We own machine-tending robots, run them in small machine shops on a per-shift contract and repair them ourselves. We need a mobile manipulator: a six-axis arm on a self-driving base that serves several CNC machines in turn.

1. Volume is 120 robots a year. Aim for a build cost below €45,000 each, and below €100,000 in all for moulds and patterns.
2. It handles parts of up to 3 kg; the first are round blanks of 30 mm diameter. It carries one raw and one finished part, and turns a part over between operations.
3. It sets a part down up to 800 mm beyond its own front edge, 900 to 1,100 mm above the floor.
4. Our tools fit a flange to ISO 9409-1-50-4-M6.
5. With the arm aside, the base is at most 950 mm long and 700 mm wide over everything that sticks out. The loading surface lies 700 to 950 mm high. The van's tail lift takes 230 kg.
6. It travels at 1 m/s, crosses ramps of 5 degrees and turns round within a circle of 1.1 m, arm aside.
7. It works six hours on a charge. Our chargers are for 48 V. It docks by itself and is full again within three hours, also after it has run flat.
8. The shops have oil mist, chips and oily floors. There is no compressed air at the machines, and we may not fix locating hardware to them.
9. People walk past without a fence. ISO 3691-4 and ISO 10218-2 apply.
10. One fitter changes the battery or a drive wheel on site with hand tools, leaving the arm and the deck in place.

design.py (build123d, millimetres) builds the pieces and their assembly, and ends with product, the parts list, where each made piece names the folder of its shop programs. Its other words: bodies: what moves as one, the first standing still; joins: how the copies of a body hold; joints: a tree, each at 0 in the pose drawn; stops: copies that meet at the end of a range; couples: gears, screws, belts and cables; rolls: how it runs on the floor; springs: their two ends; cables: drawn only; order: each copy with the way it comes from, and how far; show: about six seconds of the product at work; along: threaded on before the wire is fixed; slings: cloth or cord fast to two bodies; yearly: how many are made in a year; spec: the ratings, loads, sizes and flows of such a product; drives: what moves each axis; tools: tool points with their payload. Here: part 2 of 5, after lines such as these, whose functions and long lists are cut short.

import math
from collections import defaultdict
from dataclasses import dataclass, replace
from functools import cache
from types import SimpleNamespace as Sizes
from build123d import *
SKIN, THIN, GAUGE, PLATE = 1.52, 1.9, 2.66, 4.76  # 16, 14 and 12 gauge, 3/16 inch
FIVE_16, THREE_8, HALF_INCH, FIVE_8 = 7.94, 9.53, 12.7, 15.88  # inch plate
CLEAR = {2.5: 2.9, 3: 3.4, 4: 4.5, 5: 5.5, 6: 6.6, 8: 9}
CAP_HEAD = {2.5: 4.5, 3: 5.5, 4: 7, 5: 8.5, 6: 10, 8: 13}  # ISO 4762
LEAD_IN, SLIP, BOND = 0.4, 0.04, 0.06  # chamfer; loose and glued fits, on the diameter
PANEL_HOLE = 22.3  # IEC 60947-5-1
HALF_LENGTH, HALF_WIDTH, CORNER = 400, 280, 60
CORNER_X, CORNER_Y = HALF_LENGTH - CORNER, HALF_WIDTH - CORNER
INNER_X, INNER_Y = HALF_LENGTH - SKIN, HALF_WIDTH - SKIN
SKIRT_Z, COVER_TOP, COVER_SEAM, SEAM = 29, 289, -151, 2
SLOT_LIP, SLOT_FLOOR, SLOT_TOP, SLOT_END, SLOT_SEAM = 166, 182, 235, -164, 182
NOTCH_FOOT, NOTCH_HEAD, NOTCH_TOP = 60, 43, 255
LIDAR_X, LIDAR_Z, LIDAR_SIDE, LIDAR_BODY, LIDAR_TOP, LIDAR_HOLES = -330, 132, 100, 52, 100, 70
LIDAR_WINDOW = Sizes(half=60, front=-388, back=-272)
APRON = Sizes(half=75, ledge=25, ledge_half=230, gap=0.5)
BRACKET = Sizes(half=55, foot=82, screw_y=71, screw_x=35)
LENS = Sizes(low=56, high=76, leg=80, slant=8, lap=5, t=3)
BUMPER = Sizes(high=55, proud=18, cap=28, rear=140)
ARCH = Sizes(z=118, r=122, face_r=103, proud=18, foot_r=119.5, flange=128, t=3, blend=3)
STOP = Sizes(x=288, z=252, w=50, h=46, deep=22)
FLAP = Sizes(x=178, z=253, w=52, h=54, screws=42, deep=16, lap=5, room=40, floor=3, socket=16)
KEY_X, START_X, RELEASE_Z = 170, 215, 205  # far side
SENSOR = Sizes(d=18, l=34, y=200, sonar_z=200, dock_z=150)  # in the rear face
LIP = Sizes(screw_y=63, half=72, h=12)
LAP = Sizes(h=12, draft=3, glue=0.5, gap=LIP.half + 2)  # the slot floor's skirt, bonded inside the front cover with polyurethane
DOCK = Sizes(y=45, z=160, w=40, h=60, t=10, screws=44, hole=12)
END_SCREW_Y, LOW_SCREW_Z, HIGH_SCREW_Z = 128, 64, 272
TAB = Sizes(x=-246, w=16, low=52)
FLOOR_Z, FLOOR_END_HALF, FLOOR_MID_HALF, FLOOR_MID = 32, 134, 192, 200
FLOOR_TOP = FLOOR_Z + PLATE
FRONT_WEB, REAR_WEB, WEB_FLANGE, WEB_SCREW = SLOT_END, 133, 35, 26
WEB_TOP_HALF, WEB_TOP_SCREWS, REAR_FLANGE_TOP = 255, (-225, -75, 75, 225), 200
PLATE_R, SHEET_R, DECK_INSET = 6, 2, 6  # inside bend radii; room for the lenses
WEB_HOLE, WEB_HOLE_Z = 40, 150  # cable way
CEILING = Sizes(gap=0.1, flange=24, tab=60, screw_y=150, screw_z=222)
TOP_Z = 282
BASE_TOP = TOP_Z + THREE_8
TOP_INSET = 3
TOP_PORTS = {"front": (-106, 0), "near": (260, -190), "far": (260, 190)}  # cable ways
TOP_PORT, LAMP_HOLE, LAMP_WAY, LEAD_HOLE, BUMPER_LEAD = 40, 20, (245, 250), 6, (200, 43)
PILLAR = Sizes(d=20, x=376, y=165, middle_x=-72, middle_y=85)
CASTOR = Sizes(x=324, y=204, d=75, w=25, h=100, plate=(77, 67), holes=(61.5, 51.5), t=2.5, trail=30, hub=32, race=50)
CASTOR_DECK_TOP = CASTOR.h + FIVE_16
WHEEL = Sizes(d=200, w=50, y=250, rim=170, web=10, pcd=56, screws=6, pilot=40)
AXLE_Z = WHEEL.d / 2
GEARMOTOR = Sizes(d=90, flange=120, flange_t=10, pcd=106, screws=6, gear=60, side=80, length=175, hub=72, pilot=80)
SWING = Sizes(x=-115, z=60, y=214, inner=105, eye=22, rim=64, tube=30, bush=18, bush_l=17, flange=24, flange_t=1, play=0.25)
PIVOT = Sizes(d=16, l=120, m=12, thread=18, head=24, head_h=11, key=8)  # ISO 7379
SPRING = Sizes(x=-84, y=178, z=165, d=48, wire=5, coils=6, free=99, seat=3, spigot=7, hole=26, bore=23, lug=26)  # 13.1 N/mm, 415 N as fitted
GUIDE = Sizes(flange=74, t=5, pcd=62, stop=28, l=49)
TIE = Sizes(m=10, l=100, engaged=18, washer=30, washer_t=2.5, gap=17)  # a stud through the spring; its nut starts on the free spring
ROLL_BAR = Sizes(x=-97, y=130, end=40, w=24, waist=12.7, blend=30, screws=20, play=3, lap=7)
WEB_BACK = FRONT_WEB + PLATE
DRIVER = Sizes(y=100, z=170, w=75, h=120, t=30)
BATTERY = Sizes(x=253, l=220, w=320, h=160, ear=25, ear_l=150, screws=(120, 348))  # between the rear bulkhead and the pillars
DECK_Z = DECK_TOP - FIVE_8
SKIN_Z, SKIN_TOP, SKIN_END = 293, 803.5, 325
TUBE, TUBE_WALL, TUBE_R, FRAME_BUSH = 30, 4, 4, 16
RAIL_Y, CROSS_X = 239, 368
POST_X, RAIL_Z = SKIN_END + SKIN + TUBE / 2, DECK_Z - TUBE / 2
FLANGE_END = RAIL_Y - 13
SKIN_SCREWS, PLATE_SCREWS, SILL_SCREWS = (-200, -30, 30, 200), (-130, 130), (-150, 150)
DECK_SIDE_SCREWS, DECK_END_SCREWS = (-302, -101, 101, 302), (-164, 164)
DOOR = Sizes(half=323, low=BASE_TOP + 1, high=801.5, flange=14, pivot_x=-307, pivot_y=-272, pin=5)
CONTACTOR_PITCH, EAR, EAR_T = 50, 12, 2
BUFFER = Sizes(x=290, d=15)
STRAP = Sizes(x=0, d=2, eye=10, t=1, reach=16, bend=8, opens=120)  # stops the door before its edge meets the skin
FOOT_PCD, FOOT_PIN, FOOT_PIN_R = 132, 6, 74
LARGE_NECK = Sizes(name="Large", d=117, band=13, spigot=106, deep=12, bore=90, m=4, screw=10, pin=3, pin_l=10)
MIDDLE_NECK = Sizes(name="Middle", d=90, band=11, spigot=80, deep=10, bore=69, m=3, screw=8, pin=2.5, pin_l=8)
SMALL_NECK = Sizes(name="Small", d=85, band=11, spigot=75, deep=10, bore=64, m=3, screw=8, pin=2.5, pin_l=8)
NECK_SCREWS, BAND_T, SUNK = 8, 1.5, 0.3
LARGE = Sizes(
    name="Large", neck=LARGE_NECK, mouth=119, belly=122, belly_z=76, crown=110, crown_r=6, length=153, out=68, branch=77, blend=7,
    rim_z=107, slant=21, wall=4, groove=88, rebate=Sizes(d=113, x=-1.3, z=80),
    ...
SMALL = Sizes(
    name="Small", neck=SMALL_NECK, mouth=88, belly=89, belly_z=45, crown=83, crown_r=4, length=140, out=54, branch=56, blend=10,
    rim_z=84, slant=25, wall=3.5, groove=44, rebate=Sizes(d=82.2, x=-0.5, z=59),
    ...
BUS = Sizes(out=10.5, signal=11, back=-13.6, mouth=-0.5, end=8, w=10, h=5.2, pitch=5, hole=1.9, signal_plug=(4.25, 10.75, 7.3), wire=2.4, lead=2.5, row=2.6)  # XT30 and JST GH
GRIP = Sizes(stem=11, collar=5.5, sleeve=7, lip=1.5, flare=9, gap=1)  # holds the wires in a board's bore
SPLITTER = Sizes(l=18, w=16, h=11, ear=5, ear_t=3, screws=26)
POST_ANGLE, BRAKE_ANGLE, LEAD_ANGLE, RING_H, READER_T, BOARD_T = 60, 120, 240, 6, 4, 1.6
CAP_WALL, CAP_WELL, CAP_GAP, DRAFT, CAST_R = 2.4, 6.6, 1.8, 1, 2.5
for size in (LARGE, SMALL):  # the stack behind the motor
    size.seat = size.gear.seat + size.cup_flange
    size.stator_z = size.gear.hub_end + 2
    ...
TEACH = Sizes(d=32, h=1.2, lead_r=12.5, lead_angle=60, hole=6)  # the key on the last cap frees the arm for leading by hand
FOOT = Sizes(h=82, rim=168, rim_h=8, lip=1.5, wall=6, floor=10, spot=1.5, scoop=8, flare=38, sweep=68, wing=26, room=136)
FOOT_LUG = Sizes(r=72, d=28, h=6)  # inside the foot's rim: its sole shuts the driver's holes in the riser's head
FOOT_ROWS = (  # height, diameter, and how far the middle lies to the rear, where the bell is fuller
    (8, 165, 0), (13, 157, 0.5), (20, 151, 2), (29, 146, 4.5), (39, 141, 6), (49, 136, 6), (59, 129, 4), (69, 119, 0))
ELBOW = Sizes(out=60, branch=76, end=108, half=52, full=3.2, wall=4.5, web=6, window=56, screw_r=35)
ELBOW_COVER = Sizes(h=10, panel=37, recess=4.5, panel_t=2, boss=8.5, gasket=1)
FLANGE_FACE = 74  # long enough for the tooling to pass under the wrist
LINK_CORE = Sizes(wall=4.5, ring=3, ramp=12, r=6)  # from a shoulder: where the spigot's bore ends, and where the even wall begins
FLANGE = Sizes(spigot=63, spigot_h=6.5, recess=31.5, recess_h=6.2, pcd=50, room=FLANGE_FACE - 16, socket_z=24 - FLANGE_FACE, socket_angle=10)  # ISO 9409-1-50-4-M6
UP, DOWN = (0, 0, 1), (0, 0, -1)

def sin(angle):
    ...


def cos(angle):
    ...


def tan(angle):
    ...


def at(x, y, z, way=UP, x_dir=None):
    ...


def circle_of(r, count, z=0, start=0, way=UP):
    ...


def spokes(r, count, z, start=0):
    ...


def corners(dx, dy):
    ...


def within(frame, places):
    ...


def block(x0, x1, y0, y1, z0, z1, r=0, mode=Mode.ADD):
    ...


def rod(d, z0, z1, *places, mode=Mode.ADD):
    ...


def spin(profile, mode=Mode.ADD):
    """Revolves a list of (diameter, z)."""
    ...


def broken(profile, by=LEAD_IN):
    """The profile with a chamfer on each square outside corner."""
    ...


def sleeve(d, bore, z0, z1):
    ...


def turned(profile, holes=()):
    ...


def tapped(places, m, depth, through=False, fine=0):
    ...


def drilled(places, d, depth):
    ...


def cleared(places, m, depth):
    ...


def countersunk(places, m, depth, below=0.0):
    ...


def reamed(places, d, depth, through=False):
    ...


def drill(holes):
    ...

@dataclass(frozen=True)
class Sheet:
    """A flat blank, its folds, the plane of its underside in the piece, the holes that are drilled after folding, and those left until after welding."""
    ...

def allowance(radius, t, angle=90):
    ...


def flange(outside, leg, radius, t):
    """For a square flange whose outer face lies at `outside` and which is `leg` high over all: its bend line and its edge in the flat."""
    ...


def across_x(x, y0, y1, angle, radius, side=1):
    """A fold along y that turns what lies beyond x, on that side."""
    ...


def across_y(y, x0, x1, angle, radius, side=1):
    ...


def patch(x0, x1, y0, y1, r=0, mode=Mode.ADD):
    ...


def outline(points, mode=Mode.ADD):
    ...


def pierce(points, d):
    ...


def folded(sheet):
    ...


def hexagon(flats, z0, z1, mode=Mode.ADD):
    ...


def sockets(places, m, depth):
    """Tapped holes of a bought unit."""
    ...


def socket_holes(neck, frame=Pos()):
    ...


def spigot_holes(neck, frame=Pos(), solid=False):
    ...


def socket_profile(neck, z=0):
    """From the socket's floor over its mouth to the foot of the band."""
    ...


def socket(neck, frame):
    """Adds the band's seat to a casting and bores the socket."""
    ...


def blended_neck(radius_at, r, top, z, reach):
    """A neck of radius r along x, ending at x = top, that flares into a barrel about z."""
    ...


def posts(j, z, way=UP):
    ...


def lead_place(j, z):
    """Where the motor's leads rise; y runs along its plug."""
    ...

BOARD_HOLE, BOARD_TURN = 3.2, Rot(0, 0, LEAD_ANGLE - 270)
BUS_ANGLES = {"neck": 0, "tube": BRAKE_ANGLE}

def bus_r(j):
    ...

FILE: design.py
def board_sockets(j):
    """Where the plugs sit: bus and teach key on top, the joint's own leads underneath."""
    def spot(angle, r, aside=0.0):
        return r * cos(angle) - aside * sin(angle), r * sin(angle) + aside * cos(angle)

    return {**{f"power, {end} side": spot(angle, bus_r(j), -BUS.end) for end, angle in BUS_ANGLES.items()},
            **{f"signals, {end} side": spot(angle, bus_r(j) + BUS.signal) for end, angle in BUS_ANGLES.items()},
            "teach key": spot(TEACH.lead_angle, TEACH.lead_r), "motor": spot(LEAD_ANGLE, j.lead_r), "thermistor": spot(LEAD_ANGLE, j.lead_r, j.plug.l / 2 + 4),
            "motor encoder": spot(0, j.reader[1] + 5, -4.5), "output encoder": spot(0, j.reader[1] + 5, 4.5), "brake": spot(BRAKE_ANGLE, j.star.pin, 12)}


def make_board(j):
    motor = [lead_place(j, BOARD_T) * Pos(0, k * j.plug.pitch) for k in (-1, 0, 1)]
    power = [Rot(0, 0, angle) * Pos(bus_r(j) + side * BUS.pitch / 2, BUS.back, BOARD_T) for angle in BUS_ANGLES.values() for side in (-1, 1)]
    holes = ((posts(j, BOARD_T), BOARD_HOLE), (motor, j.plug.hole), (power, BUS.hole))
    return turned(sleeve(j.board, j.board_bore, 0, BOARD_T), [hole for places, d in holes for hole in drilled(within(BOARD_TURN.inverse(), places), d, BOARD_T)])


def make_wire_grip(j):
    """Slit, so that it goes round the plugged wires. A tie squeezes its collar on them, and its sleeve keeps them off the mouth of the turning tube."""
    g, rim, under = GRIP, j.board_bore + 3, -BOARD_T - GRIP.lip
    end = under - g.sleeve
    with BuildPart() as grip:
        spin([(0, g.collar), (g.stem, g.collar), (g.stem, g.lip), (rim, g.lip), (rim, 0), (j.board_bore, 0), (j.board_bore, -BOARD_T), (rim, -BOARD_T), (rim, under),
              (g.stem, under), (g.stem, end), (g.flare, end), (g.flare - 1, under), (0, under)])
        with BuildSketch(Plane.XY.offset(end)):
            SlotOverall(3 * BUS.row, BUS.row)
        extrude(amount=g.collar - end, mode=Mode.SUBTRACT)
    return grip.part


def make_power_plug():
    """The socket lies on the board, with its plug in it."""
    with BuildPart() as pair:
        block(-BUS.w / 2, BUS.w / 2, BUS.back, BUS.mouth, 0, BUS.h)
        block(-BUS.w / 2 - 1.8, BUS.w / 2 + 1.8, -5, -2, 0, BUS.h / 2)  # its fixing pins
        with BuildSketch(Plane.XZ.offset(-BUS.mouth)), Locations((0, BUS.h / 2)):
            RectangleRounded(BUS.w - 0.2, BUS.h - 0.2, 1.8)
        extrude(amount=BUS.mouth - BUS.end)
    return pair.part


def make_signal_plug():
    w, length, h = BUS.signal_plug
    with BuildPart() as pair:
        block(-w / 2, w / 2, -length / 2, length / 2, 0, 4.2)
        block(-w / 2 + 0.1, w / 2 - 0.1, 1 - length / 2, length / 2 - 1, 4.2, h)
    return pair.part


def make_motor_plug(j):
    """The socket hangs under the board, with its plug in it."""
    with BuildPart() as pair:
        block(-j.plug.w / 2, j.plug.w / 2, -j.plug.l / 2, j.plug.l / 2, -j.plug.h, 0, j.plug.w / 3)
    return pair.part


JOINT = {j.name: j for j in (LARGE, SMALL)}


# ================================================================== arm: foot, links, elbow, tool flange
def foot_bolts(z, way=UP):
    return circle_of(FOOT_PCD / 2, 4, z, 45, way)


def foot_pins(z, way=UP):
    return circle_of(FOOT_PIN_R, 2, z, 22.5, way)


def bell(rows):
    return Solid.make_loft([Pos(x, 0, z) * Rot(0, 0, 45) * Wire.make_circle(d / 2) for z, d, x in rows])


def foot_body():
    """The bell on its thin rim, with a scoop at each bolt."""
    with BuildPart() as foot:
        spin([(0, 0), (FOOT.rim, 0), (FOOT.rim, FOOT.rim_h - FOOT.lip), (FOOT.rim - 2 * FOOT.lip, FOOT.rim_h), (0, FOOT.rim_h)])
        add(bell(FOOT_ROWS))
        add(foot_scoops(), mode=Mode.SUBTRACT)
    return foot.part


def scoop_section(z, r):
    """Round behind the bolt's head, with flanks that sweep outward."""
    x, reach = FOOT_PCD / 2 + 1.2, FOOT.wing
    root = Vector(x - r * sin(FOOT.flare), r * cos(FOOT.flare))
    tip = root + Vector(reach, 0).rotate(Axis.Z, (FOOT.flare + FOOT.sweep) / 2)
    with BuildSketch(Plane.XY.offset(z)) as section:
        with BuildLine():
            ThreePointArc((root.X, -root.Y), (x - r, 0), root)
            for side in SIDES:
                TangentArc((root.X, side * root.Y), (tip.X, side * tip.Y), tangent=(cos(FOOT.flare), side * sin(FOOT.flare)))
            Polyline(tip, (FOOT.rim / 2 + 10, tip.Y), (FOOT.rim / 2 + 10, -tip.Y), (tip.X, -tip.Y))
        make_face()
    return section.sketch.face().outer_wire()


def foot_scoops():
    scoop = Solid.make_loft([scoop_section(FOOT.floor + FOOT.spot, FOOT.scoop), scoop_section(FOOT.h + 3, FOOT.scoop + 1.4)], ruled=True)
    scoop = scoop.fillet(CAST_R, scoop.faces().sort_by(Axis.Z)[0].edges())
    return [Rot(0, 0, angle) * scoop for angle in range(45, 360, 90)]


def foot_room():
    """The lobed hollow under the socket"""
    n, ledge = LARGE_NECK, FOOT.h - LARGE_NECK.deep - 10
    rows = [(-8, FOOT.room, 0), (FOOT.rim_h, FOOT.room, 0), *[(z, min(d - 2 * FOOT.wall - 2, FOOT.room), x) for z, d, x in FOOT_ROWS[2:-2]], (ledge, n.spigot, 0)]
    with BuildPart() as room:
        add(bell(rows))
        spin([(0, ledge), (n.spigot, ledge), (n.bore, ledge + 2), (n.bore, FOOT.h), (0, FOOT.h)])
        with Locations((0, 0, FOOT.h / 2)), PolarLocations(FOOT_PCD / 2 + 16, 4, 45):
            Cylinder(30, 2 * FOOT.h, mode=Mode.SUBTRACT)
        rod(FOOT_LUG.d, -FOOT.h, FOOT_LUG.h, *circle_of(FOOT_LUG.r, 4), mode=Mode.SUBTRACT)
    return room.part


def foot_holes():
    mouth = FOOT.floor + FOOT.spot + CAST_R
    bolts = [replace(hole, counter=CAP_HEAD[8] + 0.5, counter_depth=mouth - FOOT.floor) for hole in cleared(foot_bolts(mouth), 8, mouth)]
    return bolts + reamed(foot_pins(0, DOWN), FOOT_PIN + 0.03, 7) + socket_holes(LARGE_NECK, Pos(0, 0, FOOT.h))


def make_foot():
    with BuildPart() as foot:
        add(foot_body())
        socket(LARGE_NECK, Pos(0, 0, FOOT.h))
        add(foot_room(), mode=Mode.SUBTRACT)
        drill(foot_holes())
    return foot.part


def link_ends(link):
    return Pos(), Pos(0, 0, link.length) * Rot(0, 180, 0)


def link_waist(link):
    """Three points (diameter, z) of the arc that the link's outside follows."""
    return [(link.near.d, 0), (link.waist, link.waist_at * link.length), (link.far.d, link.length)]


def link_room(link):
    """Three points (diameter, z) of the cored arc, which runs one wall under the outside."""
    outside = Edge.make_three_point_arc(*[(d / 2, z) for d, z in link_waist(link)])
    centre, r = outside.arc_center, outside.radius + LINK_CORE.wall
    return [(2 * (centre.X - math.sqrt(r ** 2 - (z - centre.Y) ** 2)), z) for z in (LINK_CORE.ramp, link.waist_at * link.length, link.length - LINK_CORE.ramp)]


def link_end_profile(n):
    """One end, from the cored room out to the shoulder."""
    d = n.spigot - SLIP
    return [(n.bore, LINK_CORE.ring), (n.bore, LEAD_IN - n.deep), (n.bore + 2 * LEAD_IN, -n.deep), (d - 2 * LEAD_IN, -n.deep), (d, LEAD_IN - n.deep), (d, 0.1), (n.d, 0.1)]


def link_holes(link):
    near, far = link_ends(link)
    return spigot_holes(link.near, near) + spigot_holes(link.far, far)


def make_link(link):
    waist, room = [[(d / 2, z) for d, z in points] for points in (link_waist(link), link_room(link))]
    near = [(d / 2, z) for d, z in link_end_profile(link.near)]
    far = [(d / 2, link.length - z) for d, z in link_end_profile(link.far)]
    with BuildPart() as tube:
        with BuildSketch(Plane.XZ) as section:
            with BuildLine():
                Polyline(room[0], *near)
                ThreePointArc(near[-1], waist[1], far[-1])
                Polyline(*far[::-1], room[-1])
                ThreePointArc(*room[::-1])
            make_face()
            fillet([section.vertices().sort_by_distance(corner)[0] for corner in room[::2]], LINK_CORE.r)
        revolve(axis=Axis.Z)
        drill(link_holes(link))
    return tube.part


def squircle(half, full, z):
    points = [Vector(cos(a), sin(a)) * half * (abs(cos(a)) ** full + abs(sin(a)) ** full) ** (-1 / full) + Vector(0, 0, z) for a in range(180, 540, 10)]
    return Wire([Edge.make_spline(points, periodic=True, parameters=list(range(37)))])


def elbow_barrel(z0, z1, less=0.0):
    """Round at the joint, a rounded square at the cover."""
    sections = []
    for k in range(5):
        z = z0 + (z1 - z0) * k / 4
        t = (z - LARGE_NECK.band) / (ELBOW.end - LARGE_NECK.band)
        sections.append(squircle(LARGE_NECK.d / 2 + (ELBOW.half - LARGE_NECK.d / 2) * t - less, 2 + (ELBOW.full - 2) * t ** 1.5, z))
    return Solid.make_loft(sections)


ELBOW_SOCKET = Rot(180, 0, 0)
ELBOW_NECK = at(ELBOW.branch, 0, ELBOW.out, (1, 0, 0), (0, 1, 0))


@cache
def elbow_skin():
    with BuildPart() as skin:
        add(elbow_barrel(LARGE_NECK.band, ELBOW.end))
        add(blended_neck(lambda z: ELBOW.half - 1, MIDDLE_NECK.d / 2, ELBOW.branch - MIDDLE_NECK.band, ELBOW.out, 1))
    return skin.part


def elbow_room(more=0):
    hollow = elbow_barrel(LARGE_NECK.deep + 9, ELBOW.end - ELBOW.web, ELBOW.wall)
    with BuildPart() as room:
        add(hollow.fillet(CAST_R, hollow.faces().filter_by(GeomType.PLANE).edges()))
        rod(LARGE_NECK.bore, -more, ELBOW.out / 2)
        rod(ELBOW.window, ELBOW.out, ELBOW.end + more)
        rod(MIDDLE_NECK.bore, -ELBOW.branch / 2 - 10, more, ELBOW_NECK)
    return room.part


def elbow_screws(z):
    return circle_of(ELBOW.screw_r, 4, z, 45)


def elbow_holes():
    return socket_holes(LARGE_NECK, ELBOW_SOCKET) + socket_holes(MIDDLE_NECK, ELBOW_NECK) + tapped(elbow_screws(ELBOW.end), 3, ELBOW.web, True)


def make_elbow():
    with BuildPart() as elbow:
        add(elbow_skin())
        socket(LARGE_NECK, ELBOW_SOCKET)
        socket(MIDDLE_NECK, ELBOW_NECK)
        add(elbow_room(), mode=Mode.SUBTRACT)
        drill(elbow_holes())
    return elbow.part


def elbow_cover_skin():
    """A rounded frame about the panel's recess."""
    c = ELBOW_COVER
    floor = c.h - c.recess
    with BuildPart() as skin:
        add(Solid.make_loft([squircle(ELBOW.half - 0.5 - 7 * (cos(2) - cos(a)), ELBOW.full, c.h * (sin(a) - sin(2)) / (sin(75) - sin(2))) for a in (2, 20, 40, 60, 75)]))
        add(Solid.make_loft([squircle(c.panel + 0.3, ELBOW.full + 0.8, floor), squircle(c.panel + 2.3, ELBOW.full + 0.8, c.h + 1)], ruled=True), mode=Mode.SUBTRACT)
        drill(countersunk(elbow_screws(floor), 3, floor, SUNK))
    return skin.part


def elbow_cover_room():
    """Cores the cover out to an even wall, and leaves a boss at each screw"""
    c, half = ELBOW_COVER, ELBOW.half - 0.5 - CAP_WALL
    under, top = c.h - c.recess - CAP_WALL, c.h - CAP_WALL
    with BuildPart() as room:
        add(Solid.make_loft([squircle(half - inset, ELBOW.full, z) for inset, z in ((0, 0), (0.8, top / 2), (3, top))]))
        add(Solid.make_loft([squircle(c.panel + CAP_WALL - 0.4, ELBOW.full + 0.8, under), squircle(c.panel + CAP_WALL + 2, ELBOW.full + 0.8, c.h)], ruled=True), mode=Mode.SUBTRACT)
        fillet(room.faces().filter_by(GeomType.PLANE).sort_by(Axis.Z)[-1].edges(), CAP_WALL / 2)
        with Locations(*elbow_screws(under / 2)):
            Cone(c.boss / 2, c.boss / 2 + 0.2, under, mode=Mode.SUBTRACT)
    return room.part


def make_elbow_cover():
    with BuildPart() as cover:
        add(elbow_cover_skin())
        add(elbow_cover_room(), mode=Mode.SUBTRACT)
    return cover.part


def elbow_panel_sheet():
    return Sheet(Sketch([Face(squircle(ELBOW_COVER.panel, ELBOW.full + 0.8, 0))]), ELBOW_COVER.panel_t, Plane.XY)


def elbow_gasket_sheet():
    with BuildSketch() as blank:
        add(Sketch([Face(squircle(ELBOW.half - 0.5, ELBOW.full, 0))]))
        pierce([(0, 0)], ELBOW.window)
        pierce([tuple(p.position)[:2] for p in elbow_screws(0)], CLEAR[3])
    return Sheet(blank.sketch, ELBOW_COVER.gasket, Plane.XY, base=(0, ELBOW.half - 5))


def flange_screws(z, way=DOWN):
    return circle_of(FLANGE.pcd / 2, 4, z, 45, way)


def flange_pin(z, way=DOWN):
    return [at(FLANGE.pcd / 2, 0, z, way)]


def tool_flange_profile():
    n, face = SMALL_NECK, -FLANGE_FACE
    shoulder = face + FLANGE.spigot_h
    return broken([(0, -FLANGE.room), (n.bore, -FLANGE.room), *socket_profile(n), (n.d, -n.band), (n.d, shoulder + 2), (n.d - 4, shoulder),
                   (FLANGE.spigot, shoulder), (FLANGE.spigot, face), (FLANGE.recess, face), (FLANGE.recess, face + FLANGE.recess_h), (0, face + FLANGE.recess_h)])


TOOL_SOCKETS = [spokes(SMALL_NECK.d / 2, 1, FLANGE.socket_z, 180 + side * FLANGE.socket_angle)[0] for side in (1, -1)]  # gripper, camera


def splitter_screws(z):
    return flat_places([(0, side * SPLITTER.screws / 2) for side in SIDES], z - FLANGE.room)


def make_splitter():
    """Takes the last joint's wires on top and gives each tool socket its own; it also keeps their twist off the sockets."""
    s, floor = SPLITTER, -FLANGE.room
    with BuildPart() as splitter:
        block(-s.l / 2, s.l / 2, -s.w / 2, s.w / 2, floor, floor + s.h, 2)
        block(-s.ear, s.ear, -s.screws / 2 - s.ear, s.screws / 2 + s.ear, floor, floor + s.ear_t, s.ear - 1)
        drill(cleared(splitter_screws(s.ear_t), 3, s.ear_t))
    return splitter.part


def tool_flange_holes():
    coupling = [replace(hole, place=hole.place * Rot(0, 0, 180)) for hole in socket_holes(SMALL_NECK)]
    return (coupling + tapped(flange_screws(-FLANGE_FACE), 6, 9) + reamed(flange_pin(-FLANGE_FACE), 6, 7.5)
            + tapped(TOOL_SOCKETS, 8, (SMALL_NECK.d - SMALL_NECK.bore) / 2, True, 1) + tapped(splitter_screws(0), 3, 6))


def make_tool_flange():
    return turned(tool_flange_profile(), tool_flange_holes())


def make_tool_socket():
    return turned([(4.6, -9), (8, -9), (8, 0), (11, 0), (11, 3), (9, 3), (9, 9), (4.6, 9)])


# ================================================================== base: chassis
# The holes that take the top plate and the covers are drilled and tapped after welding, from a template.
SIDES = (-1, 1)


def flat_places(points, z, way=UP):
    return [at(x, y, z, way, (1, 0, 0)) for x, y in points]


def end_screws(x):
    return [at(x, side * END_SCREW_Y, LOW_SCREW_Z, (math.copysign(1, x), 0, 0)) for side in SIDES]


def floor_sheet():
    line, edge = flange(INNER_X, CASTOR.h - FLOOR_Z, PLATE_R, PLATE)
    with BuildSketch() as blank:
        patch(-edge, edge, -FLOOR_END_HALF, FLOOR_END_HALF)
        patch(-FLOOR_MID, FLOOR_MID, -FLOOR_MID_HALF, FLOOR_MID_HALF, 10)
    folds = [across_x(side * line, -FLOOR_END_HALF, FLOOR_END_HALF, 90, PLATE_R, side) for side in SIDES]
    return Sheet(blank.sketch, PLATE, Plane.XY.offset(FLOOR_Z), folds, late=tapped(end_screws(-INNER_X) + end_screws(INNER_X), 4, PLATE, True))


def web_side_screws(web, y):
    heights = (LOW_SCREW_Z, HIGH_SCREW_Z) if web == FRONT_WEB else (LOW_SCREW_Z,)
    return [at(web + WEB_SCREW, y, z, (0, math.copysign(1, y), 0)) for z in heights]


def web_top_screws(web, z):
    return flat_places([(web + WEB_SCREW, y) for y in WEB_TOP_SCREWS], z)


def ceiling_screws(x):
    return [at(x, side * CEILING.screw_y, CEILING.screw_z, (-1, 0, 0)) for side in SIDES]


def driver_place(side):
    return at(WEB_BACK, side * DRIVER.y, DRIVER.z, (1, 0, 0), (0, 1, 0))


def ear_screws(h, z):
    return flat_places([(0, side * (h + EAR) / 2) for side in SIDES], z)


def guide_place(side):
    return at(WEB_BACK, side * SPRING.y, SPRING.z, (1, 0, 0), UP if side > 0 else (0, 1, 0))


def guide_screws(z):
    """Above the spring and inboard of it, where a straight driver passes the lug."""
    return circle_of(GUIDE.pcd / 2, 4, z)[:2]


def bulkhead_sheet(web):
    """A web with its flanges turned to the rear: one on top and one at each side. The rear one's near flange ends at the castor deck, so that the battery slides out over it."""
    front = web == FRONT_WEB
    side_line, side_edge = flange(INNER_Y, WEB_FLANGE, PLATE_R, PLATE)
    top_line, top_edge = flange(TOP_Z, WEB_FLANGE, PLATE_R, PLATE)
    side_tops = (TOP_Z - 1, TOP_Z - 1) if front else (CASTOR_DECK_TOP, REAR_FLANGE_TOP)
    with BuildSketch() as blank:
        patch(-WEB_TOP_HALF, WEB_TOP_HALF, FLOOR_TOP, top_edge)
        for side, side_top in zip(SIDES, side_tops):
            patch(0, side * side_edge, FLOOR_TOP, min(side_top, TOP_Z - 3 * PLATE_R))
            patch(side * (WEB_TOP_HALF + 5), side * side_edge, FLOOR_TOP, side_top)
        if front:
            pierce([(0, WEB_HOLE_Z)], WEB_HOLE)
    folds = [across_x(side * side_line, FLOOR_TOP, side_top, 90, PLATE_R, side) for side, side_top in zip(SIDES, side_tops)]
    folds.append(across_y(top_line, -WEB_TOP_HALF, WEB_TOP_HALF, 90, PLATE_R))
    holes, late = [], tapped(web_side_screws(web, -INNER_Y) + web_side_screws(web, INNER_Y), 4, PLATE, True) + tapped(web_top_screws(web, TOP_Z), 5, PLATE, True)
    if front:
        late += tapped(ceiling_screws(web), 4, PLATE, True)
        holes += tapped([p for side in SIDES for p in within(driver_place(side), ear_screws(DRIVER.h, 0))], 4, PLATE, True)
        holes += tapped([p for side in SIDES for p in within(guide_place(side), guide_screws(0))], 6, PLATE, True)
    return Sheet(blank.sketch, PLATE, Plane((web, 0, 0), x_dir=(0, 1, 0), z_dir=(1, 0, 0)), folds, holes, (100, 100), late)


def castor_screws(x, y, z):
    return flat_places([(x + dx, y + dy) for dx, dy in corners(*CASTOR.holes)], z, DOWN)


def bracket_screws(z):
    return flat_places([(LIDAR_X + dx, dy) for dx, dy in corners(2 * BRACKET.screw_x, 2 * BRACKET.screw_y)], z)


def battery_screws(z):
    return flat_places([(BATTERY.x + dx, dy) for dx, dy in corners(*BATTERY.screws)], z)

def castor_deck_sheet(end):
    root = FRONT_WEB if end < 0 else REAR_WEB + PLATE
    with BuildSketch() as blank:
        RectangleRounded(2 * (INNER_X - DECK_INSET), 2 * (INNER_Y - DECK_INSET), CORNER - SKIN - DECK_INSET)
        patch(0, end * (INNER_X - 0.3), -FLOOR_END_HALF, FLOOR_END_HALF)
        if end < 0:
            patch(TAB.x - TAB.w / 2, TAB.x + TAB.w / 2, 0.3 - INNER_Y, INNER_Y - 0.3)
        for side in SIDES if end > 0 else ():
            patch(root, REAR_WEB + WEB_FLANGE + 5, side * WEB_TOP_HALF, side * HALF_WIDTH, mode=Mode.SUBTRACT)
        patch(root, -end * HALF_LENGTH, -HALF_WIDTH, HALF_WIDTH, mode=Mode.SUBTRACT)
        pierce([(end * LAMP_WAY[0], side * LAMP_WAY[1]) for side in SIDES], LAMP_HOLE)
    holes = tapped([p for side in SIDES for p in castor_screws(end * CASTOR.x, side * CASTOR.y, CASTOR.h)], 8, FIVE_16, True)
    holes += tapped(bracket_screws(CASTOR_DECK_TOP), 4, FIVE_16, True) if end < 0 else tapped(battery_screws(CASTOR_DECK_TOP), 6, FIVE_16, True)
    return Sheet(blank.sketch, FIVE_16, Plane.XY.offset(CASTOR.h), holes=holes, base=(end * CASTOR.x, 0))


def tab_sheet():
    with BuildSketch() as blank:
        patch(-TAB.w / 2, TAB.w / 2, TAB.low, CASTOR.h)
    return Sheet(blank.sketch, PLATE, Plane.XY.offset(-PLATE), base=(0, CASTOR.h - 5), late=tapped([at(0, LOW_SCREW_Z, 0)], 4, PLATE, True))


def apron_sheet():
    """Lies under the slot floor's free edges, and closes its window behind the lidar."""
    with BuildSketch() as blank:
        patch(LIDAR_WINDOW.back, FRONT_WEB, -APRON.half, APRON.half)
        patch(FRONT_WEB - APRON.ledge, FRONT_WEB, -APRON.ledge_half, APRON.ledge_half)
    return Sheet(blank.sketch, GAUGE, Plane.XY.offset(SLOT_FLOOR - ARCH.t - APRON.gap - GAUGE), base=(FRONT_WEB - 10, 0))


PILLARS = {"Pillar": (CASTOR_DECK_TOP, [(PILLAR.x, side * PILLAR.y) for side in SIDES]),  # what they stand on, and where
           "Middle pillar": (FLOOR_TOP, [(PILLAR.middle_x, side * PILLAR.middle_y) for side in SIDES])}
PILLAR_HEADS = [place for _, places in PILLARS.values() for place in places]


def pillar_length(name):
    return TOP_Z - PILLARS[name][0]


def pillar_holes(name):
    return tapped([at(0, 0, pillar_length(name))], 8, 14)


def make_pillar(name):
    return turned(sleeve(PILLAR.d, 0, 0, pillar_length(name)), pillar_holes(name))


def sill_screws(z):
    return flat_places([(side * POST_X, y) for side in SIDES for y in SILL_SCREWS], z)


def door_pin(z, way=UP):
    return [at(DOOR.pivot_x, DOOR.pivot_y, z, way)]


def top_plate_sheet():
    with BuildSketch() as blank:
        RectangleRounded(2 * (HALF_LENGTH - TOP_INSET), 2 * (HALF_WIDTH - TOP_INSET), CORNER - TOP_INSET)
        pierce(TOP_PORTS.values(), TOP_PORT)
        pierce(PILLAR_HEADS, CLEAR[8])
    holes = (cleared(web_top_screws(FRONT_WEB, BASE_TOP) + web_top_screws(REAR_WEB, BASE_TOP), 5, THREE_8)
             + tapped(sill_screws(BASE_TOP), 6, THREE_8, True) + tapped(door_pin(BASE_TOP), 4, THREE_8, True))
    return Sheet(blank.sketch, THREE_8, Plane.XY.offset(TOP_Z), holes=holes)


def motor_screws(z):
    return circle_of(GEARMOTOR.pcd / 2, GEARMOTOR.screws, z)


def wheel_screws(z):
    return circle_of(WHEEL.pcd / 2, WHEEL.screws, z)


def swing_arm_sheet():
    s, front, low = SWING, SWING.x - SWING.eye, AXLE_Z - SWING.rim
    with BuildSketch() as blank:
        add(rounded([(front, low, s.eye), (s.rim, low, s.rim - 2), (s.rim, AXLE_Z + s.rim - 2, s.rim - 10), (SPRING.x - 8, SPRING.z + SPRING.lug + 5, 6), (front, s.z + 15, s.eye)]))
        pierce([(s.x, s.z)], s.tube + 0.3)
        pierce([(0, AXLE_Z)], GEARMOTOR.pilot + 0.3)
        pierce(within(Pos(0, AXLE_Z), motor_screws(0)), CLEAR[6])
    return Sheet(blank.sketch, FIVE_16, Plane.XZ, base=(SPRING.x, AXLE_Z))


def pivot_lug_sheet(inner):
    """The pivot screw goes through the outer lug, into the inner one."""
    s, t = SWING, FIVE_8 if inner else FIVE_16
    plan = rounded([(WEB_BACK, FLOOR_TOP), (s.x + s.eye, FLOOR_TOP), (s.x + s.eye, s.z + s.eye, s.eye - 2), (WEB_BACK, s.z + s.eye)])
    face = [at(s.x, 0, s.z, (0, 1, 0))]
    return Sheet(plan, t, Plane.XZ, holes=tapped(face, PIVOT.m, t, True) if inner else reamed(face, PIVOT.d + 0.03, t, True), base=(WEB_BACK + 5, s.z))


PIVOT_TUBE_Y = SWING.inner + SWING.play + SWING.flange_t
PIVOT_TUBE_L = SWING.y + 1 - PIVOT_TUBE_Y
OUTER_LUG_Y = PIVOT_TUBE_Y + PIVOT_TUBE_L + SWING.flange_t + SWING.play


def pivot_tube_holes():
    return reamed([at(0, 0, PIVOT_TUBE_L)], SWING.bush, PIVOT_TUBE_L, True)


def make_pivot_bush():
    s, bore = SWING, PIVOT.d + 0.03
    return turned([(bore, s.flange_t - s.bush_l), (s.bush, s.flange_t - s.bush_l), (s.bush, 0), (s.flange, 0), (s.flange, s.flange_t), (bore, s.flange_t)])


def spring_lug_sheet():
    root, half = SWING.y - FIVE_16 - SPRING.y, SPRING.lug
    with BuildSketch() as blank:
        add(rounded([(root, -half), (root, half), (-half, half, half - 2), (-half, -half, half - 2)]))
        pierce([(0, 0)], SPRING.hole)
    return Sheet(blank.sketch, FIVE_16, Plane.XY, base=(root - 3, 0))


SPRING_SPIGOT = SPRING.d - 2 * SPRING.wire - 1


def spring_seat_profile():
    """Its pilot stands in the lug; its bore leaves the tie room as the arm swings."""
    s, pilot, end = SPRING, SPRING.hole - 0.2, SPRING.seat + SPRING.spigot
    return broken([(s.bore, -4), (pilot, -4), (pilot, 0), (s.d + 4, 0), (s.d + 4, s.seat), (SPRING_SPIGOT, s.seat), (SPRING_SPIGOT, end), (s.bore, end)], 0.3)


def spring_guide_profile():
    """The spring's other seat; it holds the tie, and its end stops the arm on a bump."""
    g, end = GUIDE, GUIDE.t + SPRING.spigot
    return broken([(0, 0), (g.flange, 0), (g.flange, g.t), (SPRING_SPIGOT, g.t), (SPRING_SPIGOT, end), (g.stop, end + 3), (g.stop, g.l), (0, g.l)], 0.3)


def spring_guide_holes():
    return tapped([at(0, 0, GUIDE.l)], TIE.m, TIE.engaged + 3) + cleared(guide_screws(GUIDE.t), 6, GUIDE.t)


PAD_Z = SWING.z + SWING.tube / 2
ROLL_BAR_Z = PAD_Z + THREE_8


def roll_bar_screws(y, z):
    return flat_places([(0, y + side * ROLL_BAR.screws / 2) for side in SIDES], z)


def bar_pad_sheet():
    """Lies on the pivot tube, and carries an end of the roll bar."""
    b = ROLL_BAR
    with BuildSketch() as blank:
        patch(SWING.x - b.lap - b.x, b.w / 2 + 2, -b.end / 2, b.end / 2, 3)
    return Sheet(blank.sketch, THREE_8, Plane.XY, base=(-b.w / 2, 0), late=tapped(roll_bar_screws(0, THREE_8), 8, THREE_8, True))


def roll_bar_sheet():
    b = ROLL_BAR
    root, tip = b.y - b.end / 2, b.y + b.end / 2
    quarter = [(b.waist / 2, root - b.blend / 2, b.blend), (b.w / 2, root, 5), (b.w / 2, tip, 3)]
    half = [(x, -y, r) for x, y, r in quarter[::-1]] + quarter
    with BuildSketch() as blank:
        add(rounded(half + [(-x, y, r) for x, y, r in half[::-1]]))
        with Locations(*[p for side in SIDES for p in roll_bar_screws(side * b.y, 0)]):
            SlotOverall(CLEAR[8] + b.play, CLEAR[8], 90, mode=Mode.SUBTRACT)
    return Sheet(blank.sketch, HALF_INCH, Plane.XY)


def swing_to(face, stop, d):
    """The angle at which the arm's face at x = `face` meets the upper edge of a round stop at x = `stop`."""
    x, z = stop - SWING.x, SPRING.z + d / 2 - SWING.z
    return round(math.degrees(math.asin((face - SWING.x) / math.hypot(x, z)) - math.atan2(x, z)), 1)


TIE_WASHER_X = SPRING.x + FIVE_16 + TIE.gap
SWING_RANGE = [swing_to(SPRING.x + FIVE_16, TIE_WASHER_X, TIE.washer),  # 16 each way; a 5 degree ramp takes 14
               swing_to(SPRING.x - SPRING.seat - SPRING.spigot, WEB_BACK + GUIDE.l, GUIDE.stop - 0.6)]


def lidar_screws(z):
    return flat_places(corners(LIDAR_HOLES, LIDAR_HOLES), z, DOWN)


def lidar_bracket_sheet():
    bend, rise = allowance(SHEET_R, THIN), LIDAR_Z - CASTOR_DECK_TOP
    first, _ = flange(BRACKET.half, rise, SHEET_R, THIN)
    second = first + bend + rise - 2 * (SHEET_R + THIN)
    foot = second + bend / 2 - BRACKET.half - SHEET_R  # what the flat is longer than the plan
    with BuildSketch() as blank:
        RectangleRounded(LIDAR_SIDE, 2 * (BRACKET.foot + foot), 3)
        pierce(corners(LIDAR_HOLES, LIDAR_HOLES), CLEAR[5])
        pierce(corners(2 * BRACKET.screw_x, 2 * (BRACKET.screw_y + foot)), CLEAR[4])
    folds = [across_y(side * y, -LIDAR_SIDE / 2, LIDAR_SIDE / 2, angle, SHEET_R, side) for y, angle in ((second, -90), (first, 90)) for side in SIDES]
    return Sheet(blank.sketch, THIN, Plane((LIDAR_X, 0, LIDAR_Z), x_dir=(1, 0, 0), z_dir=DOWN), folds)


# ================================================================== base: covers
WRAP = allowance(CORNER - SKIN, SKIN)
FRONT_FACE = Plane((-HALF_LENGTH, 0, 0), x_dir=(0, 1, 0), z_dir=(1, 0, 0))


def round_from_front(x):
    """How far a place on the side lies along a cover, from the middle of the front."""
    return CORNER_Y + WRAP + CORNER_X + x


def lens_window(side, start):
    """The window that wraps a corner which begins at `start` in the flat."""
    a, b = start - LENS.leg, start + WRAP + LENS.leg
    outline([(side * u, z) for u, z in ((a, LENS.low), (b, LENS.low), (b - LENS.slant, LENS.high), (a + LENS.slant, LENS.high))], Mode.SUBTRACT)


def front_corners(low, high):
    return [across_x(side * (CORNER_Y + WRAP / 2), low, high, 90, CORNER - SKIN, side) for side in SIDES]


def front_cover_sheet():
    end, slot = round_from_front(COVER_SEAM), round_from_front(SLOT_END)
    with BuildSketch() as blank:
        patch(-end, end, SKIRT_Z, SLOT_TOP)
        patch(-slot, slot, SLOT_LIP, SLOT_TOP, mode=Mode.SUBTRACT)
        for side in SIDES:
            lens_window(side, CORNER_Y)
            pierce([(side * END_SCREW_Y, LOW_SCREW_Z), (side * round_from_front(TAB.x), LOW_SCREW_Z)], CLEAR[4])
        pierce([(-round_from_front(-BUMPER_LEAD[0]), BUMPER_LEAD[1])], LEAD_HOLE)
        pierce([tuple(p.position)[1:] for p in lip_screws(0)], CLEAR[3])
    return Sheet(blank.sketch, SKIN, FRONT_FACE, front_corners(SKIRT_Z, SLOT_LIP), base=(0, 100))


def lip_screws(x):
    return [at(x, side * LIP.screw_y, SLOT_LIP - LIP.h / 2, (-1, 0, 0)) for side in SIDES]


def lip_strip_sheet():
    """Stiffens the cover's edge where the lidar's window weakens the slot floor"""
    with BuildSketch() as blank:
        patch(-LIP.half, LIP.half, SLOT_LIP - LIP.h, SLOT_LIP, 2)
    return Sheet(blank.sketch, GAUGE, FRONT_FACE.offset(SKIN), holes=tapped(lip_screws(-INNER_X), 3, GAUGE, True), base=(0, SLOT_LIP - 5))


def brow_sheet():
    """Over the lidar's slot; it stands on the posts at the front cover's ends."""
    end = round_from_front(COVER_SEAM)
    with BuildSketch() as blank:
        patch(-end, end, SLOT_TOP, COVER_TOP)
        outline([(-NOTCH_FOOT, SLOT_TOP), (NOTCH_FOOT, SLOT_TOP), (NOTCH_HEAD, NOTCH_TOP), (-NOTCH_HEAD, NOTCH_TOP)], Mode.SUBTRACT)
    return Sheet(blank.sketch, SKIN, FRONT_FACE, front_corners(SLOT_TOP, COVER_TOP), base=(0, COVER_TOP - 5))


def ceiling_sheet():
    inset = SKIN + CEILING.gap
    line, edge = flange(FRONT_WEB, CEILING.flange, SHEET_R, THIN)
    tabs = [(side * CEILING.screw_y - CEILING.tab / 2, side * CEILING.screw_y + CEILING.tab / 2) for side in SIDES]
    with BuildSketch() as blank:
        RectangleRounded(2 * (HALF_LENGTH - inset), 2 * (HALF_WIDTH - inset), CORNER - inset)
        patch(FRONT_WEB - SHEET_R - THIN, HALF_LENGTH, -HALF_WIDTH, HALF_WIDTH, mode=Mode.SUBTRACT)
        for tab in tabs:
            patch(line - 10, edge, *tab)
        patch(-HALF_LENGTH, LIDAR_WINDOW.back, 2 - NOTCH_FOOT, NOTCH_FOOT - 2, mode=Mode.SUBTRACT)
    return Sheet(blank.sketch, THIN, Plane.XY.offset(SLOT_TOP), [across_x(line, *tab, -90, SHEET_R) for tab in tabs],
                 cleared(ceiling_screws(FRONT_WEB - THIN), 4, THIN), (-220, 0))


def slot_end_sheet():
    """Closes the slot's end, from the cover's post to the seam on the bulkhead; it follows the slot floor's lip."""
    low, lip = SLOT_FLOOR + 0.8, SLOT_FLOOR - SLOT_LIP
    with BuildSketch() as blank:
        outline([(SLOT_SEAM, low), (HALF_WIDTH - lip, low), (HALF_WIDTH, low - lip), (HALF_WIDTH, SLOT_TOP), (SLOT_SEAM, SLOT_TOP)])
    return Sheet(blank.sketch, SKIN, Plane.YZ.offset(-SKIN / 2), base=(HALF_WIDTH - lip, SLOT_TOP - 5))


def hood_sheet():
    """Closes the notch over the lidar; its legs stand on the ceiling."""
    angle = round(math.degrees(math.atan2(NOTCH_TOP - SLOT_TOP, NOTCH_FOOT - NOTCH_HEAD)))
    bend, setback = allowance(SHEET_R, THIN, angle), SHEET_R * tan(angle / 2)
    line = NOTCH_HEAD - setback + bend / 2
    edge = line + bend / 2 + (NOTCH_TOP - SLOT_TOP - THIN) / sin(angle) - setback
    x0, x1 = CEILING.gap - INNER_X, LIDAR_WINDOW.back
    with BuildSketch() as blank:
        patch(x0, x1, -edge, edge)
    return Sheet(blank.sketch, THIN, Plane.XY.offset(NOTCH_TOP), [across_y(side * line, x0, x1, -angle, SHEET_R, side) for side in SIDES], base=(LIDAR_X, 0))


def slot_floor_form(less=0.0, below=0.0):
    """The floor of the lidar slot, with its 45 degree lip and its skirt, or the room `less` under it."""
    low, top = SLOT_LIP - LAP.h, SLOT_FLOOR - less
    foot, lip = SKIN + LAP.glue + less, less * math.sqrt(2) - SLOT_LIP
    knee = (foot - low * tan(LAP.draft) - lip) / (1 - tan(LAP.draft))
    with BuildPart() as form:
        for inset, z in ((foot - below * tan(LAP.draft), low - below), (lip + knee, knee), (lip + top, top)):
            with BuildSketch(Plane.XY.offset(z)):
                RectangleRounded(2 * (HALF_LENGTH - inset), 2 * (HALF_WIDTH - inset), CORNER - inset)
        loft(ruled=True)
        fillet(form.edges().group_by(Axis.Z)[-1], 2 * ARCH.t + 1 - less)
        fillet(form.edges().filter_by_position(Axis.Z, knee - 0.1, knee + 0.1), ARCH.t + 1.5 - less)
    return form.part


def lip_gap():
    """The skirt is routed away where the lip strip lies."""
    with BuildSketch() as gap:
        patch(-HALF_LENGTH - 8, 16 - HALF_LENGTH, -LAP.gap, LAP.gap, 5)
    return gap.sketch


def lidar_window():
    """Open to the rear, so that the front cover slides off past the lidar."""
    with BuildSketch() as window:
        patch(LIDAR_WINDOW.front, SLOT_END + 10, -LIDAR_WINDOW.half, LIDAR_WINDOW.half, 5)
    return window.sketch


def make_slot_floor():
    with BuildPart() as floor:
        add(slot_floor_form())
        add(slot_floor_form(ARCH.t, 2), mode=Mode.SUBTRACT)
        extrude(lip_gap(), SLOT_LIP + LAP.glue, mode=Mode.SUBTRACT)
        block(SLOT_END - 0.3, 2 * HALF_LENGTH, -2 * HALF_WIDTH, 2 * HALF_WIDTH, 0, TOP_Z, mode=Mode.SUBTRACT)
        extrude(lidar_window(), TOP_Z, mode=Mode.SUBTRACT)
    return floor.part


def side_place(side, x, z, inside=0.0):
    """On the base's side, z pointing out of it and y up."""
    return at(x, side * (HALF_WIDTH - inside), z, (0, side, 0), (-side, 0, 0))


def dock_place(side):
    return at(HALF_LENGTH, side * DOCK.y, DOCK.z, (1, 0, 0), (0, 1, 0))


def sensor_place(side, z):
    return at(HALF_LENGTH, side * SENSOR.y, z, (1, 0, 0))


def dock_screws(z):
    return flat_places([(0, side * DOCK.screws / 2) for side in SIDES], z)


def side_cover_sheet(side):
    """From the seam, round the rear corner, to the middle of the rear; the near one has the flap, the far one the switches."""
    def round_to_rear(y):
        return side * (CORNER_X + WRAP + CORNER_Y - y)

    with BuildSketch() as blank:
        patch(side * (COVER_SEAM + SEAM), round_to_rear(SEAM / 2), SKIRT_Z, COVER_TOP)
        patch(-ARCH.r, ARCH.r, 0, ARCH.z, mode=Mode.SUBTRACT)
        pierce([(0, ARCH.z)], 2 * ARCH.r)
        lens_window(side, CORNER_X)
        patch(side * (STOP.x - STOP.w / 2), side * (STOP.x + STOP.w / 2), STOP.z - STOP.h / 2, STOP.z + STOP.h / 2, 4, Mode.SUBTRACT)
        if side < 0:
            with Locations((-FLAP.x, FLAP.z)):
                RectangleRounded(FLAP.w + 0.6, FLAP.h + 0.6, 3.3, mode=Mode.SUBTRACT)
        else:
            pierce([(KEY_X, STOP.z), (START_X, STOP.z), (START_X, RELEASE_Z)], PANEL_HOLE)
            pierce([(round_to_rear(SENSOR.y), SENSOR.dock_z)], SENSOR.d + 0.3)
        pierce([(round_to_rear(SENSOR.y), SENSOR.sonar_z)], SENSOR.d + 0.3)
        pierce([(side * BUMPER_LEAD[0], BUMPER_LEAD[1])], LEAD_HOLE)
        pierce([(round_to_rear(DOCK.y), DOCK.z)], DOCK.hole)
        pierce([(round_to_rear(DOCK.y), DOCK.z + p.position.Y) for p in dock_screws(0)], CLEAR[3])
        screws = web_side_screws(FRONT_WEB, 1) + web_side_screws(REAR_WEB, 1)
        pierce([(side * p.position.X, p.position.Z) for p in screws] + [(round_to_rear(END_SCREW_Y), LOW_SCREW_Z)], CLEAR[4])
    fold = across_x(side * (CORNER_X + WRAP / 2), SKIRT_Z, COVER_TOP, 90, CORNER - SKIN, side)
    return Sheet(blank.sketch, SKIN, Plane((0, side * HALF_WIDTH, 0), x_dir=(side, 0, 0), z_dir=(0, -side, 0)), [fold], base=(side * 200, 150))


def corner_strip(outside, t, leg, low, high):
    """A strip that wraps the corner at the origin."""
    bend = allowance(outside - t, t)
    with BuildSketch() as blank:
        patch(-bend - leg, leg, low, high)
    return Sheet(blank.sketch, t, Plane((outside, 0, 0), x_dir=(0, -1, 0), z_dir=(-1, 0, 0)),
                 [across_x(-bend / 2, low, high, 90, outside - t, -1)], base=(leg / 2, (low + high) / 2))


def lens_sheet():
    return corner_strip(CORNER - SKIN, LENS.t, LENS.leg + LENS.lap - 1, LENS.low - LENS.lap, LENS.high + LENS.lap)


def make_led_strip():
    return folded(corner_strip(CORNER - SKIN - LENS.t, 1.5, LENS.leg - LENS.slant, LENS.low + 5, LENS.high - 5))


def wheel_cover_form(less=0.0, reach=2 * ARCH.flange, low=SKIRT_Z):
    """All that lies behind the wheel cover's outside, or `less` behind it; z points out of the base's side."""
    shift, top, foot = less * tan(22.5), ARCH.proud - less, -SKIN - less
    with BuildSketch(Plane.XZ) as section:
        outline([(0, top), (ARCH.face_r - shift, top), (ARCH.foot_r - shift, foot), (reach, foot), (reach, -20), (0, -20)])
        fillet(section.vertices().filter_by_position(Axis.X, 1, ARCH.face_r + 1), ARCH.blend + ARCH.t - less)
        fillet(section.vertices().filter_by_position(Axis.X, ARCH.foot_r - shift - 1, ARCH.foot_r - shift + 1), ARCH.blend + less)
    half = Pos(0, ARCH.z) * section.sketch.face()
    with BuildPart() as form:
        revolve(half, Axis((0, ARCH.z, 0), UP), 180)
        extrude([half, half.mirror(Plane.YZ)], ARCH.z - low, dir=(0, -1, 0))
    return form.part


def make_wheel_cover():
    with BuildPart() as cover:
        add(wheel_cover_form())
        add(wheel_cover_form(ARCH.t), mode=Mode.SUBTRACT)
        block(-ARCH.flange, ARCH.flange, SKIRT_Z, ARCH.z + ARCH.flange, -10, 2 * ARCH.proud, mode=Mode.INTERSECT)
    return cover.part


def stop_cup_sheet():
    """A pan behind the cover's window, welded to it all round."""
    x, y = STOP.w / 2 + SKIN, STOP.h / 2 + SKIN
    with BuildSketch() as blank:
        folds = pan([(-x, -y), (x, -y), (x, y), (-x, y)], STOP.deep)
        pierce([(0, 0)], PANEL_HOLE)
    return Sheet(blank.sketch, SKIN, Plane.XY.offset(-STOP.deep - SKIN), folds, base=(STOP.w / 2 - 5, 0))


def flap_screws(z):
    return flat_places(corners(FLAP.screws, FLAP.screws), z)


def make_socket_box():
    floor = -SKIN - FLAP.deep
    with BuildPart() as box:
        block(-FLAP.w / 2 - FLAP.lap, FLAP.w / 2 + FLAP.lap, -FLAP.h / 2 - FLAP.lap, FLAP.h / 2 + 1, floor, -SKIN, 4)
        rod(FLAP.room, floor + FLAP.floor, 0, mode=Mode.SUBTRACT)
        rod(FLAP.socket + 0.4, floor, 0, mode=Mode.SUBTRACT)
        rod(4, -7, 0, *flap_screws(-SKIN), mode=Mode.SUBTRACT)  # for heat-set inserts
    return box.part


def flap_sheet():
    with BuildSketch() as blank:
        RectangleRounded(FLAP.w, FLAP.h, 3)
        pierce(flap_screws(0), CLEAR[3])
    return Sheet(blank.sketch, SKIN, Plane.XY.offset(-SKIN))


# ================================================================== base: bought units
def make_bumper(reach, sides=SIDES):
    """A safety edge that wraps the end at +x, or one half of it, and runs along the side to an end cap at x = `reach`."""
    def section(plane, more=0.0):
        low, r = SKIRT_Z - more, (BUMPER.high - SKIRT_Z) / 2 + more
        with BuildSketch(plane) as profile:
            patch(0, BUMPER.proud + more - r, low, low + 2 * r)
            with Locations((BUMPER.proud + more - r, low + r)):
                Circle(r)
            patch(-2 * r, 0, 0, 3 * BUMPER.high, mode=Mode.SUBTRACT)
        return profile.sketch

    end, side = Plane.XZ.shift_origin((HALF_LENGTH, 0, 0)), Plane.YZ.offset(CORNER_X).shift_origin((CORNER_X, HALF_WIDTH, 0))
    start = 0 if len(sides) == 2 else SEAM / 2
    with BuildPart() as bumper:
        extrude(section(end.offset(-start)), CORNER_Y - start, dir=(0, 1, 0))
        revolve(section(end.offset(-CORNER_Y)), Axis((CORNER_X, CORNER_Y, 0), UP), 90)
        extrude(section(side), CORNER_X - reach - BUMPER.cap, dir=(-1, 0, 0))
        extrude(section(side.offset(reach - CORNER_X), 1.5), BUMPER.cap, dir=(1, 0, 0))
        rod(10, -1, 2, side_place(1, *BUMPER_LEAD), mode=Mode.SUBTRACT)  # where its lead leaves
        if -1 in sides:
            mirror(about=Plane.XZ, mode=Mode.ADD if 1 in sides else Mode.REPLACE)
    return bumper.part


def make_castor_plate():
    with BuildPart() as plate:
        block(-CASTOR.plate[0] / 2, CASTOR.plate[0] / 2, -CASTOR.plate[1] / 2, CASTOR.plate[1] / 2, -CASTOR.t, 0, 6)
        spin([(0, -CASTOR.t), (36, -CASTOR.t), (46, -6.5), (10, -6.5), (10, -14.2), (15, -14.2), (10, -16.6), (0, -16.6)])
        drill(drilled(castor_screws(0, 0, -CASTOR.t), 8.2, CASTOR.t))
    return plate.part


CASTOR_AXLE = at(-CASTOR.trail, 0, CASTOR.d / 2 - CASTOR.h, (0, 1, 0))


def make_castor_fork():
    top, outer = -11.5, CASTOR.hub / 2 + CASTOR.t
    with BuildPart() as fork:
        with BuildSketch(Plane.XZ):
            with Locations((-CASTOR.trail, CASTOR_AXLE.position.Z)):
                Circle(10.4)
            patch(-CASTOR.race / 2, CASTOR.race / 2, top - 9, top)
            make_hull()
        extrude(amount=outer, both=True)
        block(-CASTOR.d, CASTOR.d, -CASTOR.hub / 2, CASTOR.hub / 2, -CASTOR.h, top - CASTOR.t, mode=Mode.SUBTRACT)
        spin([(0, top), (CASTOR.race, top), (46, -6.7), (0, -6.7)])
        rod(10.2, top - 5, 0, mode=Mode.SUBTRACT)
        rod(8, -outer - 0.5, outer + 0.5, CASTOR_AXLE)
    return fork.part


def make_castor_wheel():
    half, hub = CASTOR.w / 2, CASTOR.hub / 2 - 0.2
    side = [(8.2, hub), (18, hub), (18, 5), (50, 5), (52, half), (CASTOR.d - 7, half), (CASTOR.d, half - 3.5)]
    with BuildPart() as wheel:
        add(CASTOR_AXLE * turned(side + [(d, -z) for d, z in side[::-1]]))
    return wheel.part


HUB_FACE = WHEEL.y - WHEEL.web / 2 - SWING.y + FIVE_16  # from the inside of the arm


def make_gearmotor_case():
    g, gear_end = GEARMOTOR, -GEARMOTOR.flange_t - GEARMOTOR.gear
    with BuildPart() as case:
        spin(broken([(0, gear_end), (g.d, gear_end), (g.d, -g.flange_t), (g.flange, -g.flange_t), (g.flange, 0), (g.pilot, 0), (g.pilot, 5), (50.2, 5), (50.2, -30), (0, -30)], 1))
        block(-g.side / 2, g.side / 2, -g.side / 2, g.side / 2, -g.length, gear_end, 12)
        block(g.side / 2 - 1, g.side / 2 + 8, -15, 15, 8 - g.length, 28 - g.length, 2)  # sockets for power, brake and both encoder outputs
        sockets(motor_screws(0), 6, g.flange_t)
    return case.part


def make_gearmotor_hub():
    with BuildPart() as hub:
        spin(broken([(0, -29.8), (50, -29.8), (50, HUB_FACE - 14), (GEARMOTOR.hub, HUB_FACE - 14), (GEARMOTOR.hub, HUB_FACE),
                     (WHEEL.pilot - SLIP, HUB_FACE), (WHEEL.pilot - SLIP, HUB_FACE + 6), (0, HUB_FACE + 6)], 0.8))
        sockets(wheel_screws(HUB_FACE), 6, 14)
    return hub.part


def make_wheel():
    half, web = WHEEL.w / 2, WHEEL.web / 2
    side = [(WHEEL.pilot, web), (WHEEL.rim - 22, web), (WHEEL.rim - 12, half), (WHEEL.d - 8, half), (WHEEL.d, half - 4)]
    return turned(side + [(d, -z) for d, z in side[::-1]], cleared(wheel_screws(web), 6, WHEEL.web))


def make_wall_unit(w, h, depth):
    """A finned case with a fixing ear above and below; z points away from its wall."""
    with BuildPart() as unit:
        block(-w / 2, w / 2, -h / 2, h / 2, 0, depth, 3)
        block(-15, 15, -h / 2 - EAR, h / 2 + EAR, 0, EAR_T, 3)
        with Locations((0, 0, depth)), GridLocations(10, 0, int(w / 10) - 1, 1):
            Box(5, h - 20, 8, mode=Mode.SUBTRACT)
        drill(cleared(ear_screws(h, EAR_T), 4, EAR_T))
    return unit.part


def make_battery():
    b = BATTERY
    with BuildPart() as battery:
        block(b.x - b.l / 2, b.x + b.l / 2, -b.w / 2, b.w / 2, 0, b.h, 8)
        block(b.x - b.ear_l / 2, b.x + b.ear_l / 2, -b.w / 2 - b.ear, b.w / 2 + b.ear, 0, 3, 4)
        for side in SIDES:
            block(b.x - 45, b.x + 45, side * 85, side * 115, b.h - 20, b.h, 10, Mode.SUBTRACT)  # hand grips
        drill(cleared(battery_screws(3), 6, 3))
    return battery.part


def make_lidar():
    half = LIDAR_SIDE / 2
    with BuildPart() as lidar:
        block(-half, half, -half, half, 0, LIDAR_BODY, 10)
        spin([(0, LIDAR_BODY), (66, LIDAR_BODY), (82, LIDAR_TOP - 8), (86, LIDAR_TOP - 8), (86, LIDAR_TOP - 2), (82, LIDAR_TOP), (0, LIDAR_TOP)])
        sockets(lidar_screws(0), 5, 8)
    return lidar.part


def make_lidar_lamp():
    with BuildPart() as lamp:
        block(-LIDAR_SIDE / 2 + 1, -LIDAR_SIDE / 2 + 13, -14, 14, LIDAR_BODY, LIDAR_BODY + 3, 3)
    return lamp.part


def make_operator(collar):
    """The fixed part of a 22 mm button or switch; z = 0 is the panel's front."""
    return turned(broken([(0, -13), (22, -13), (22, 0), (29.5, 0), (29.5, collar), (18.3, collar), (18.3, 2), (0, 2)], 0.8))


def make_stop_head():
    with BuildPart() as head:
        spin([(0, 7), (18, 7), (18, 20), (40, 20), (40, 39), (0, 39)])
        fillet(head.edges().group_by(Axis.Z)[-1], 9)
    return head.part


def make_start_cap():
    return turned(broken(sleeve(18, 0, 6, 13), 0.8))


def make_key():
    with BuildPart() as key:
        rod(18, 2.1, 9.5)
        block(-1.2, 1.2, -9, 9, 9.5, 26)
    return key.part


def make_contact_block():
    """With the ring that screws on the operator; z = 0 is the panel's back."""
    with BuildPart() as contacts:
        block(-14.75, 14.75, -14.75, 14.75, -17, 0, 4)
        block(-10, 10, -19, 19, -45, -17, 1)
        rod(22, -12, 0, mode=Mode.SUBTRACT)
    return contacts.part


def make_charge_socket():
    return turned(broken([(0, -14), (FLAP.socket, -14), (FLAP.socket, 0), (21, 0), (21, 2), (FLAP.socket, 2), (FLAP.socket, 9), (12.5, 9), (12.5, 2), (0, 2)], 0.3))


def make_ring_nut(d, flats, height):
    with BuildPart() as nut:
        hexagon(flats, 0, height)
        rod(d, 0, height, mode=Mode.SUBTRACT)
    return nut.part


def make_sensor():
    return turned(broken([(0, -SENSOR.l), (SENSOR.d, -SENSOR.l), (SENSOR.d, 0), (SENSOR.d + 6, 0), (SENSOR.d + 6, 3), (0, 3)]))


def make_dock_contact():
    with BuildPart() as contact:
        block(-DOCK.w / 2, DOCK.w / 2, -DOCK.h / 2, DOCK.h / 2, 0, DOCK.t - 3, 4)
        block(-DOCK.w / 2 + 4, DOCK.w / 2 - 4, -15, 15, DOCK.t - 3, DOCK.t, 3)
        rod(DOCK.hole - 1, -12, 0)
        drill(cleared(dock_screws(DOCK.t - 3), 3, DOCK.t - 3))
    return contact.part


# ================================================================== cabinet
def make_tube(length, holes, late):
    with BuildPart() as tube:
        with BuildSketch(Plane.XY.offset(-length / 2)):
            RectangleRounded(TUBE, TUBE, TUBE_R + 1.5)
            RectangleRounded(TUBE - 2 * TUBE_WALL, TUBE - 2 * TUBE_WALL, 1.5, mode=Mode.SUBTRACT)
        extrude(amount=length)
        drill(holes + late)
    return tube.part


def wall_places(along, x, y):
    """On the tube's wall that faces (x, y)."""
    return [at(x * TUBE / 2, y * TUBE / 2, z, (x, y, 0)) for z in along]


TUBES = {  # length, holes, and the holes that are drilled from a template after welding
    "Post": (DECK_Z - TUBE - BASE_TOP, [], tapped(wall_places(SKIN_SCREWS, -1, 0) + wall_places(PLATE_SCREWS, 0, -1), 4, TUBE_WALL, True)),
    "Long rail": (2 * CROSS_X + TUBE, drilled(wall_places(DECK_SIDE_SCREWS, 1, 0), FRAME_BUSH, TUBE) + tapped(wall_places([BUFFER.x], 0, 1) + wall_places([STRAP.x], -1, 0), 4, TUBE_WALL, True), []),
    "Cross rail": (2 * RAIL_Y - TUBE, drilled(wall_places(DECK_END_SCREWS, 1, 0), FRAME_BUSH, TUBE), []),
    "Sill": (2 * RAIL_Y - TUBE, [], drilled(wall_places(SILL_SCREWS, 1, 0), 12, TUBE_WALL) + cleared(wall_places(SILL_SCREWS, -1, 0), 6, TUBE_WALL))}
UNDER_RAIL = DECK_Z - TUBE - 1


def frame_bush_holes():
    """The bush goes through both walls of a rail, and takes a screw of the deck. It is tapped after welding, and has room for its hole 3 off its middle"""
    return tapped([Pos()], 6, 14)


def return_flange(side, outside):
    """The fold of a flange that turns in to a post, and where y = 0 would lie on it in the flat."""
    line, edge = flange(outside, HALF_WIDTH - FLANGE_END, SKIN, SKIN)
    return across_x(side * line, SKIN_Z, SKIN_TOP, 90, SKIN, side), edge + FLANGE_END
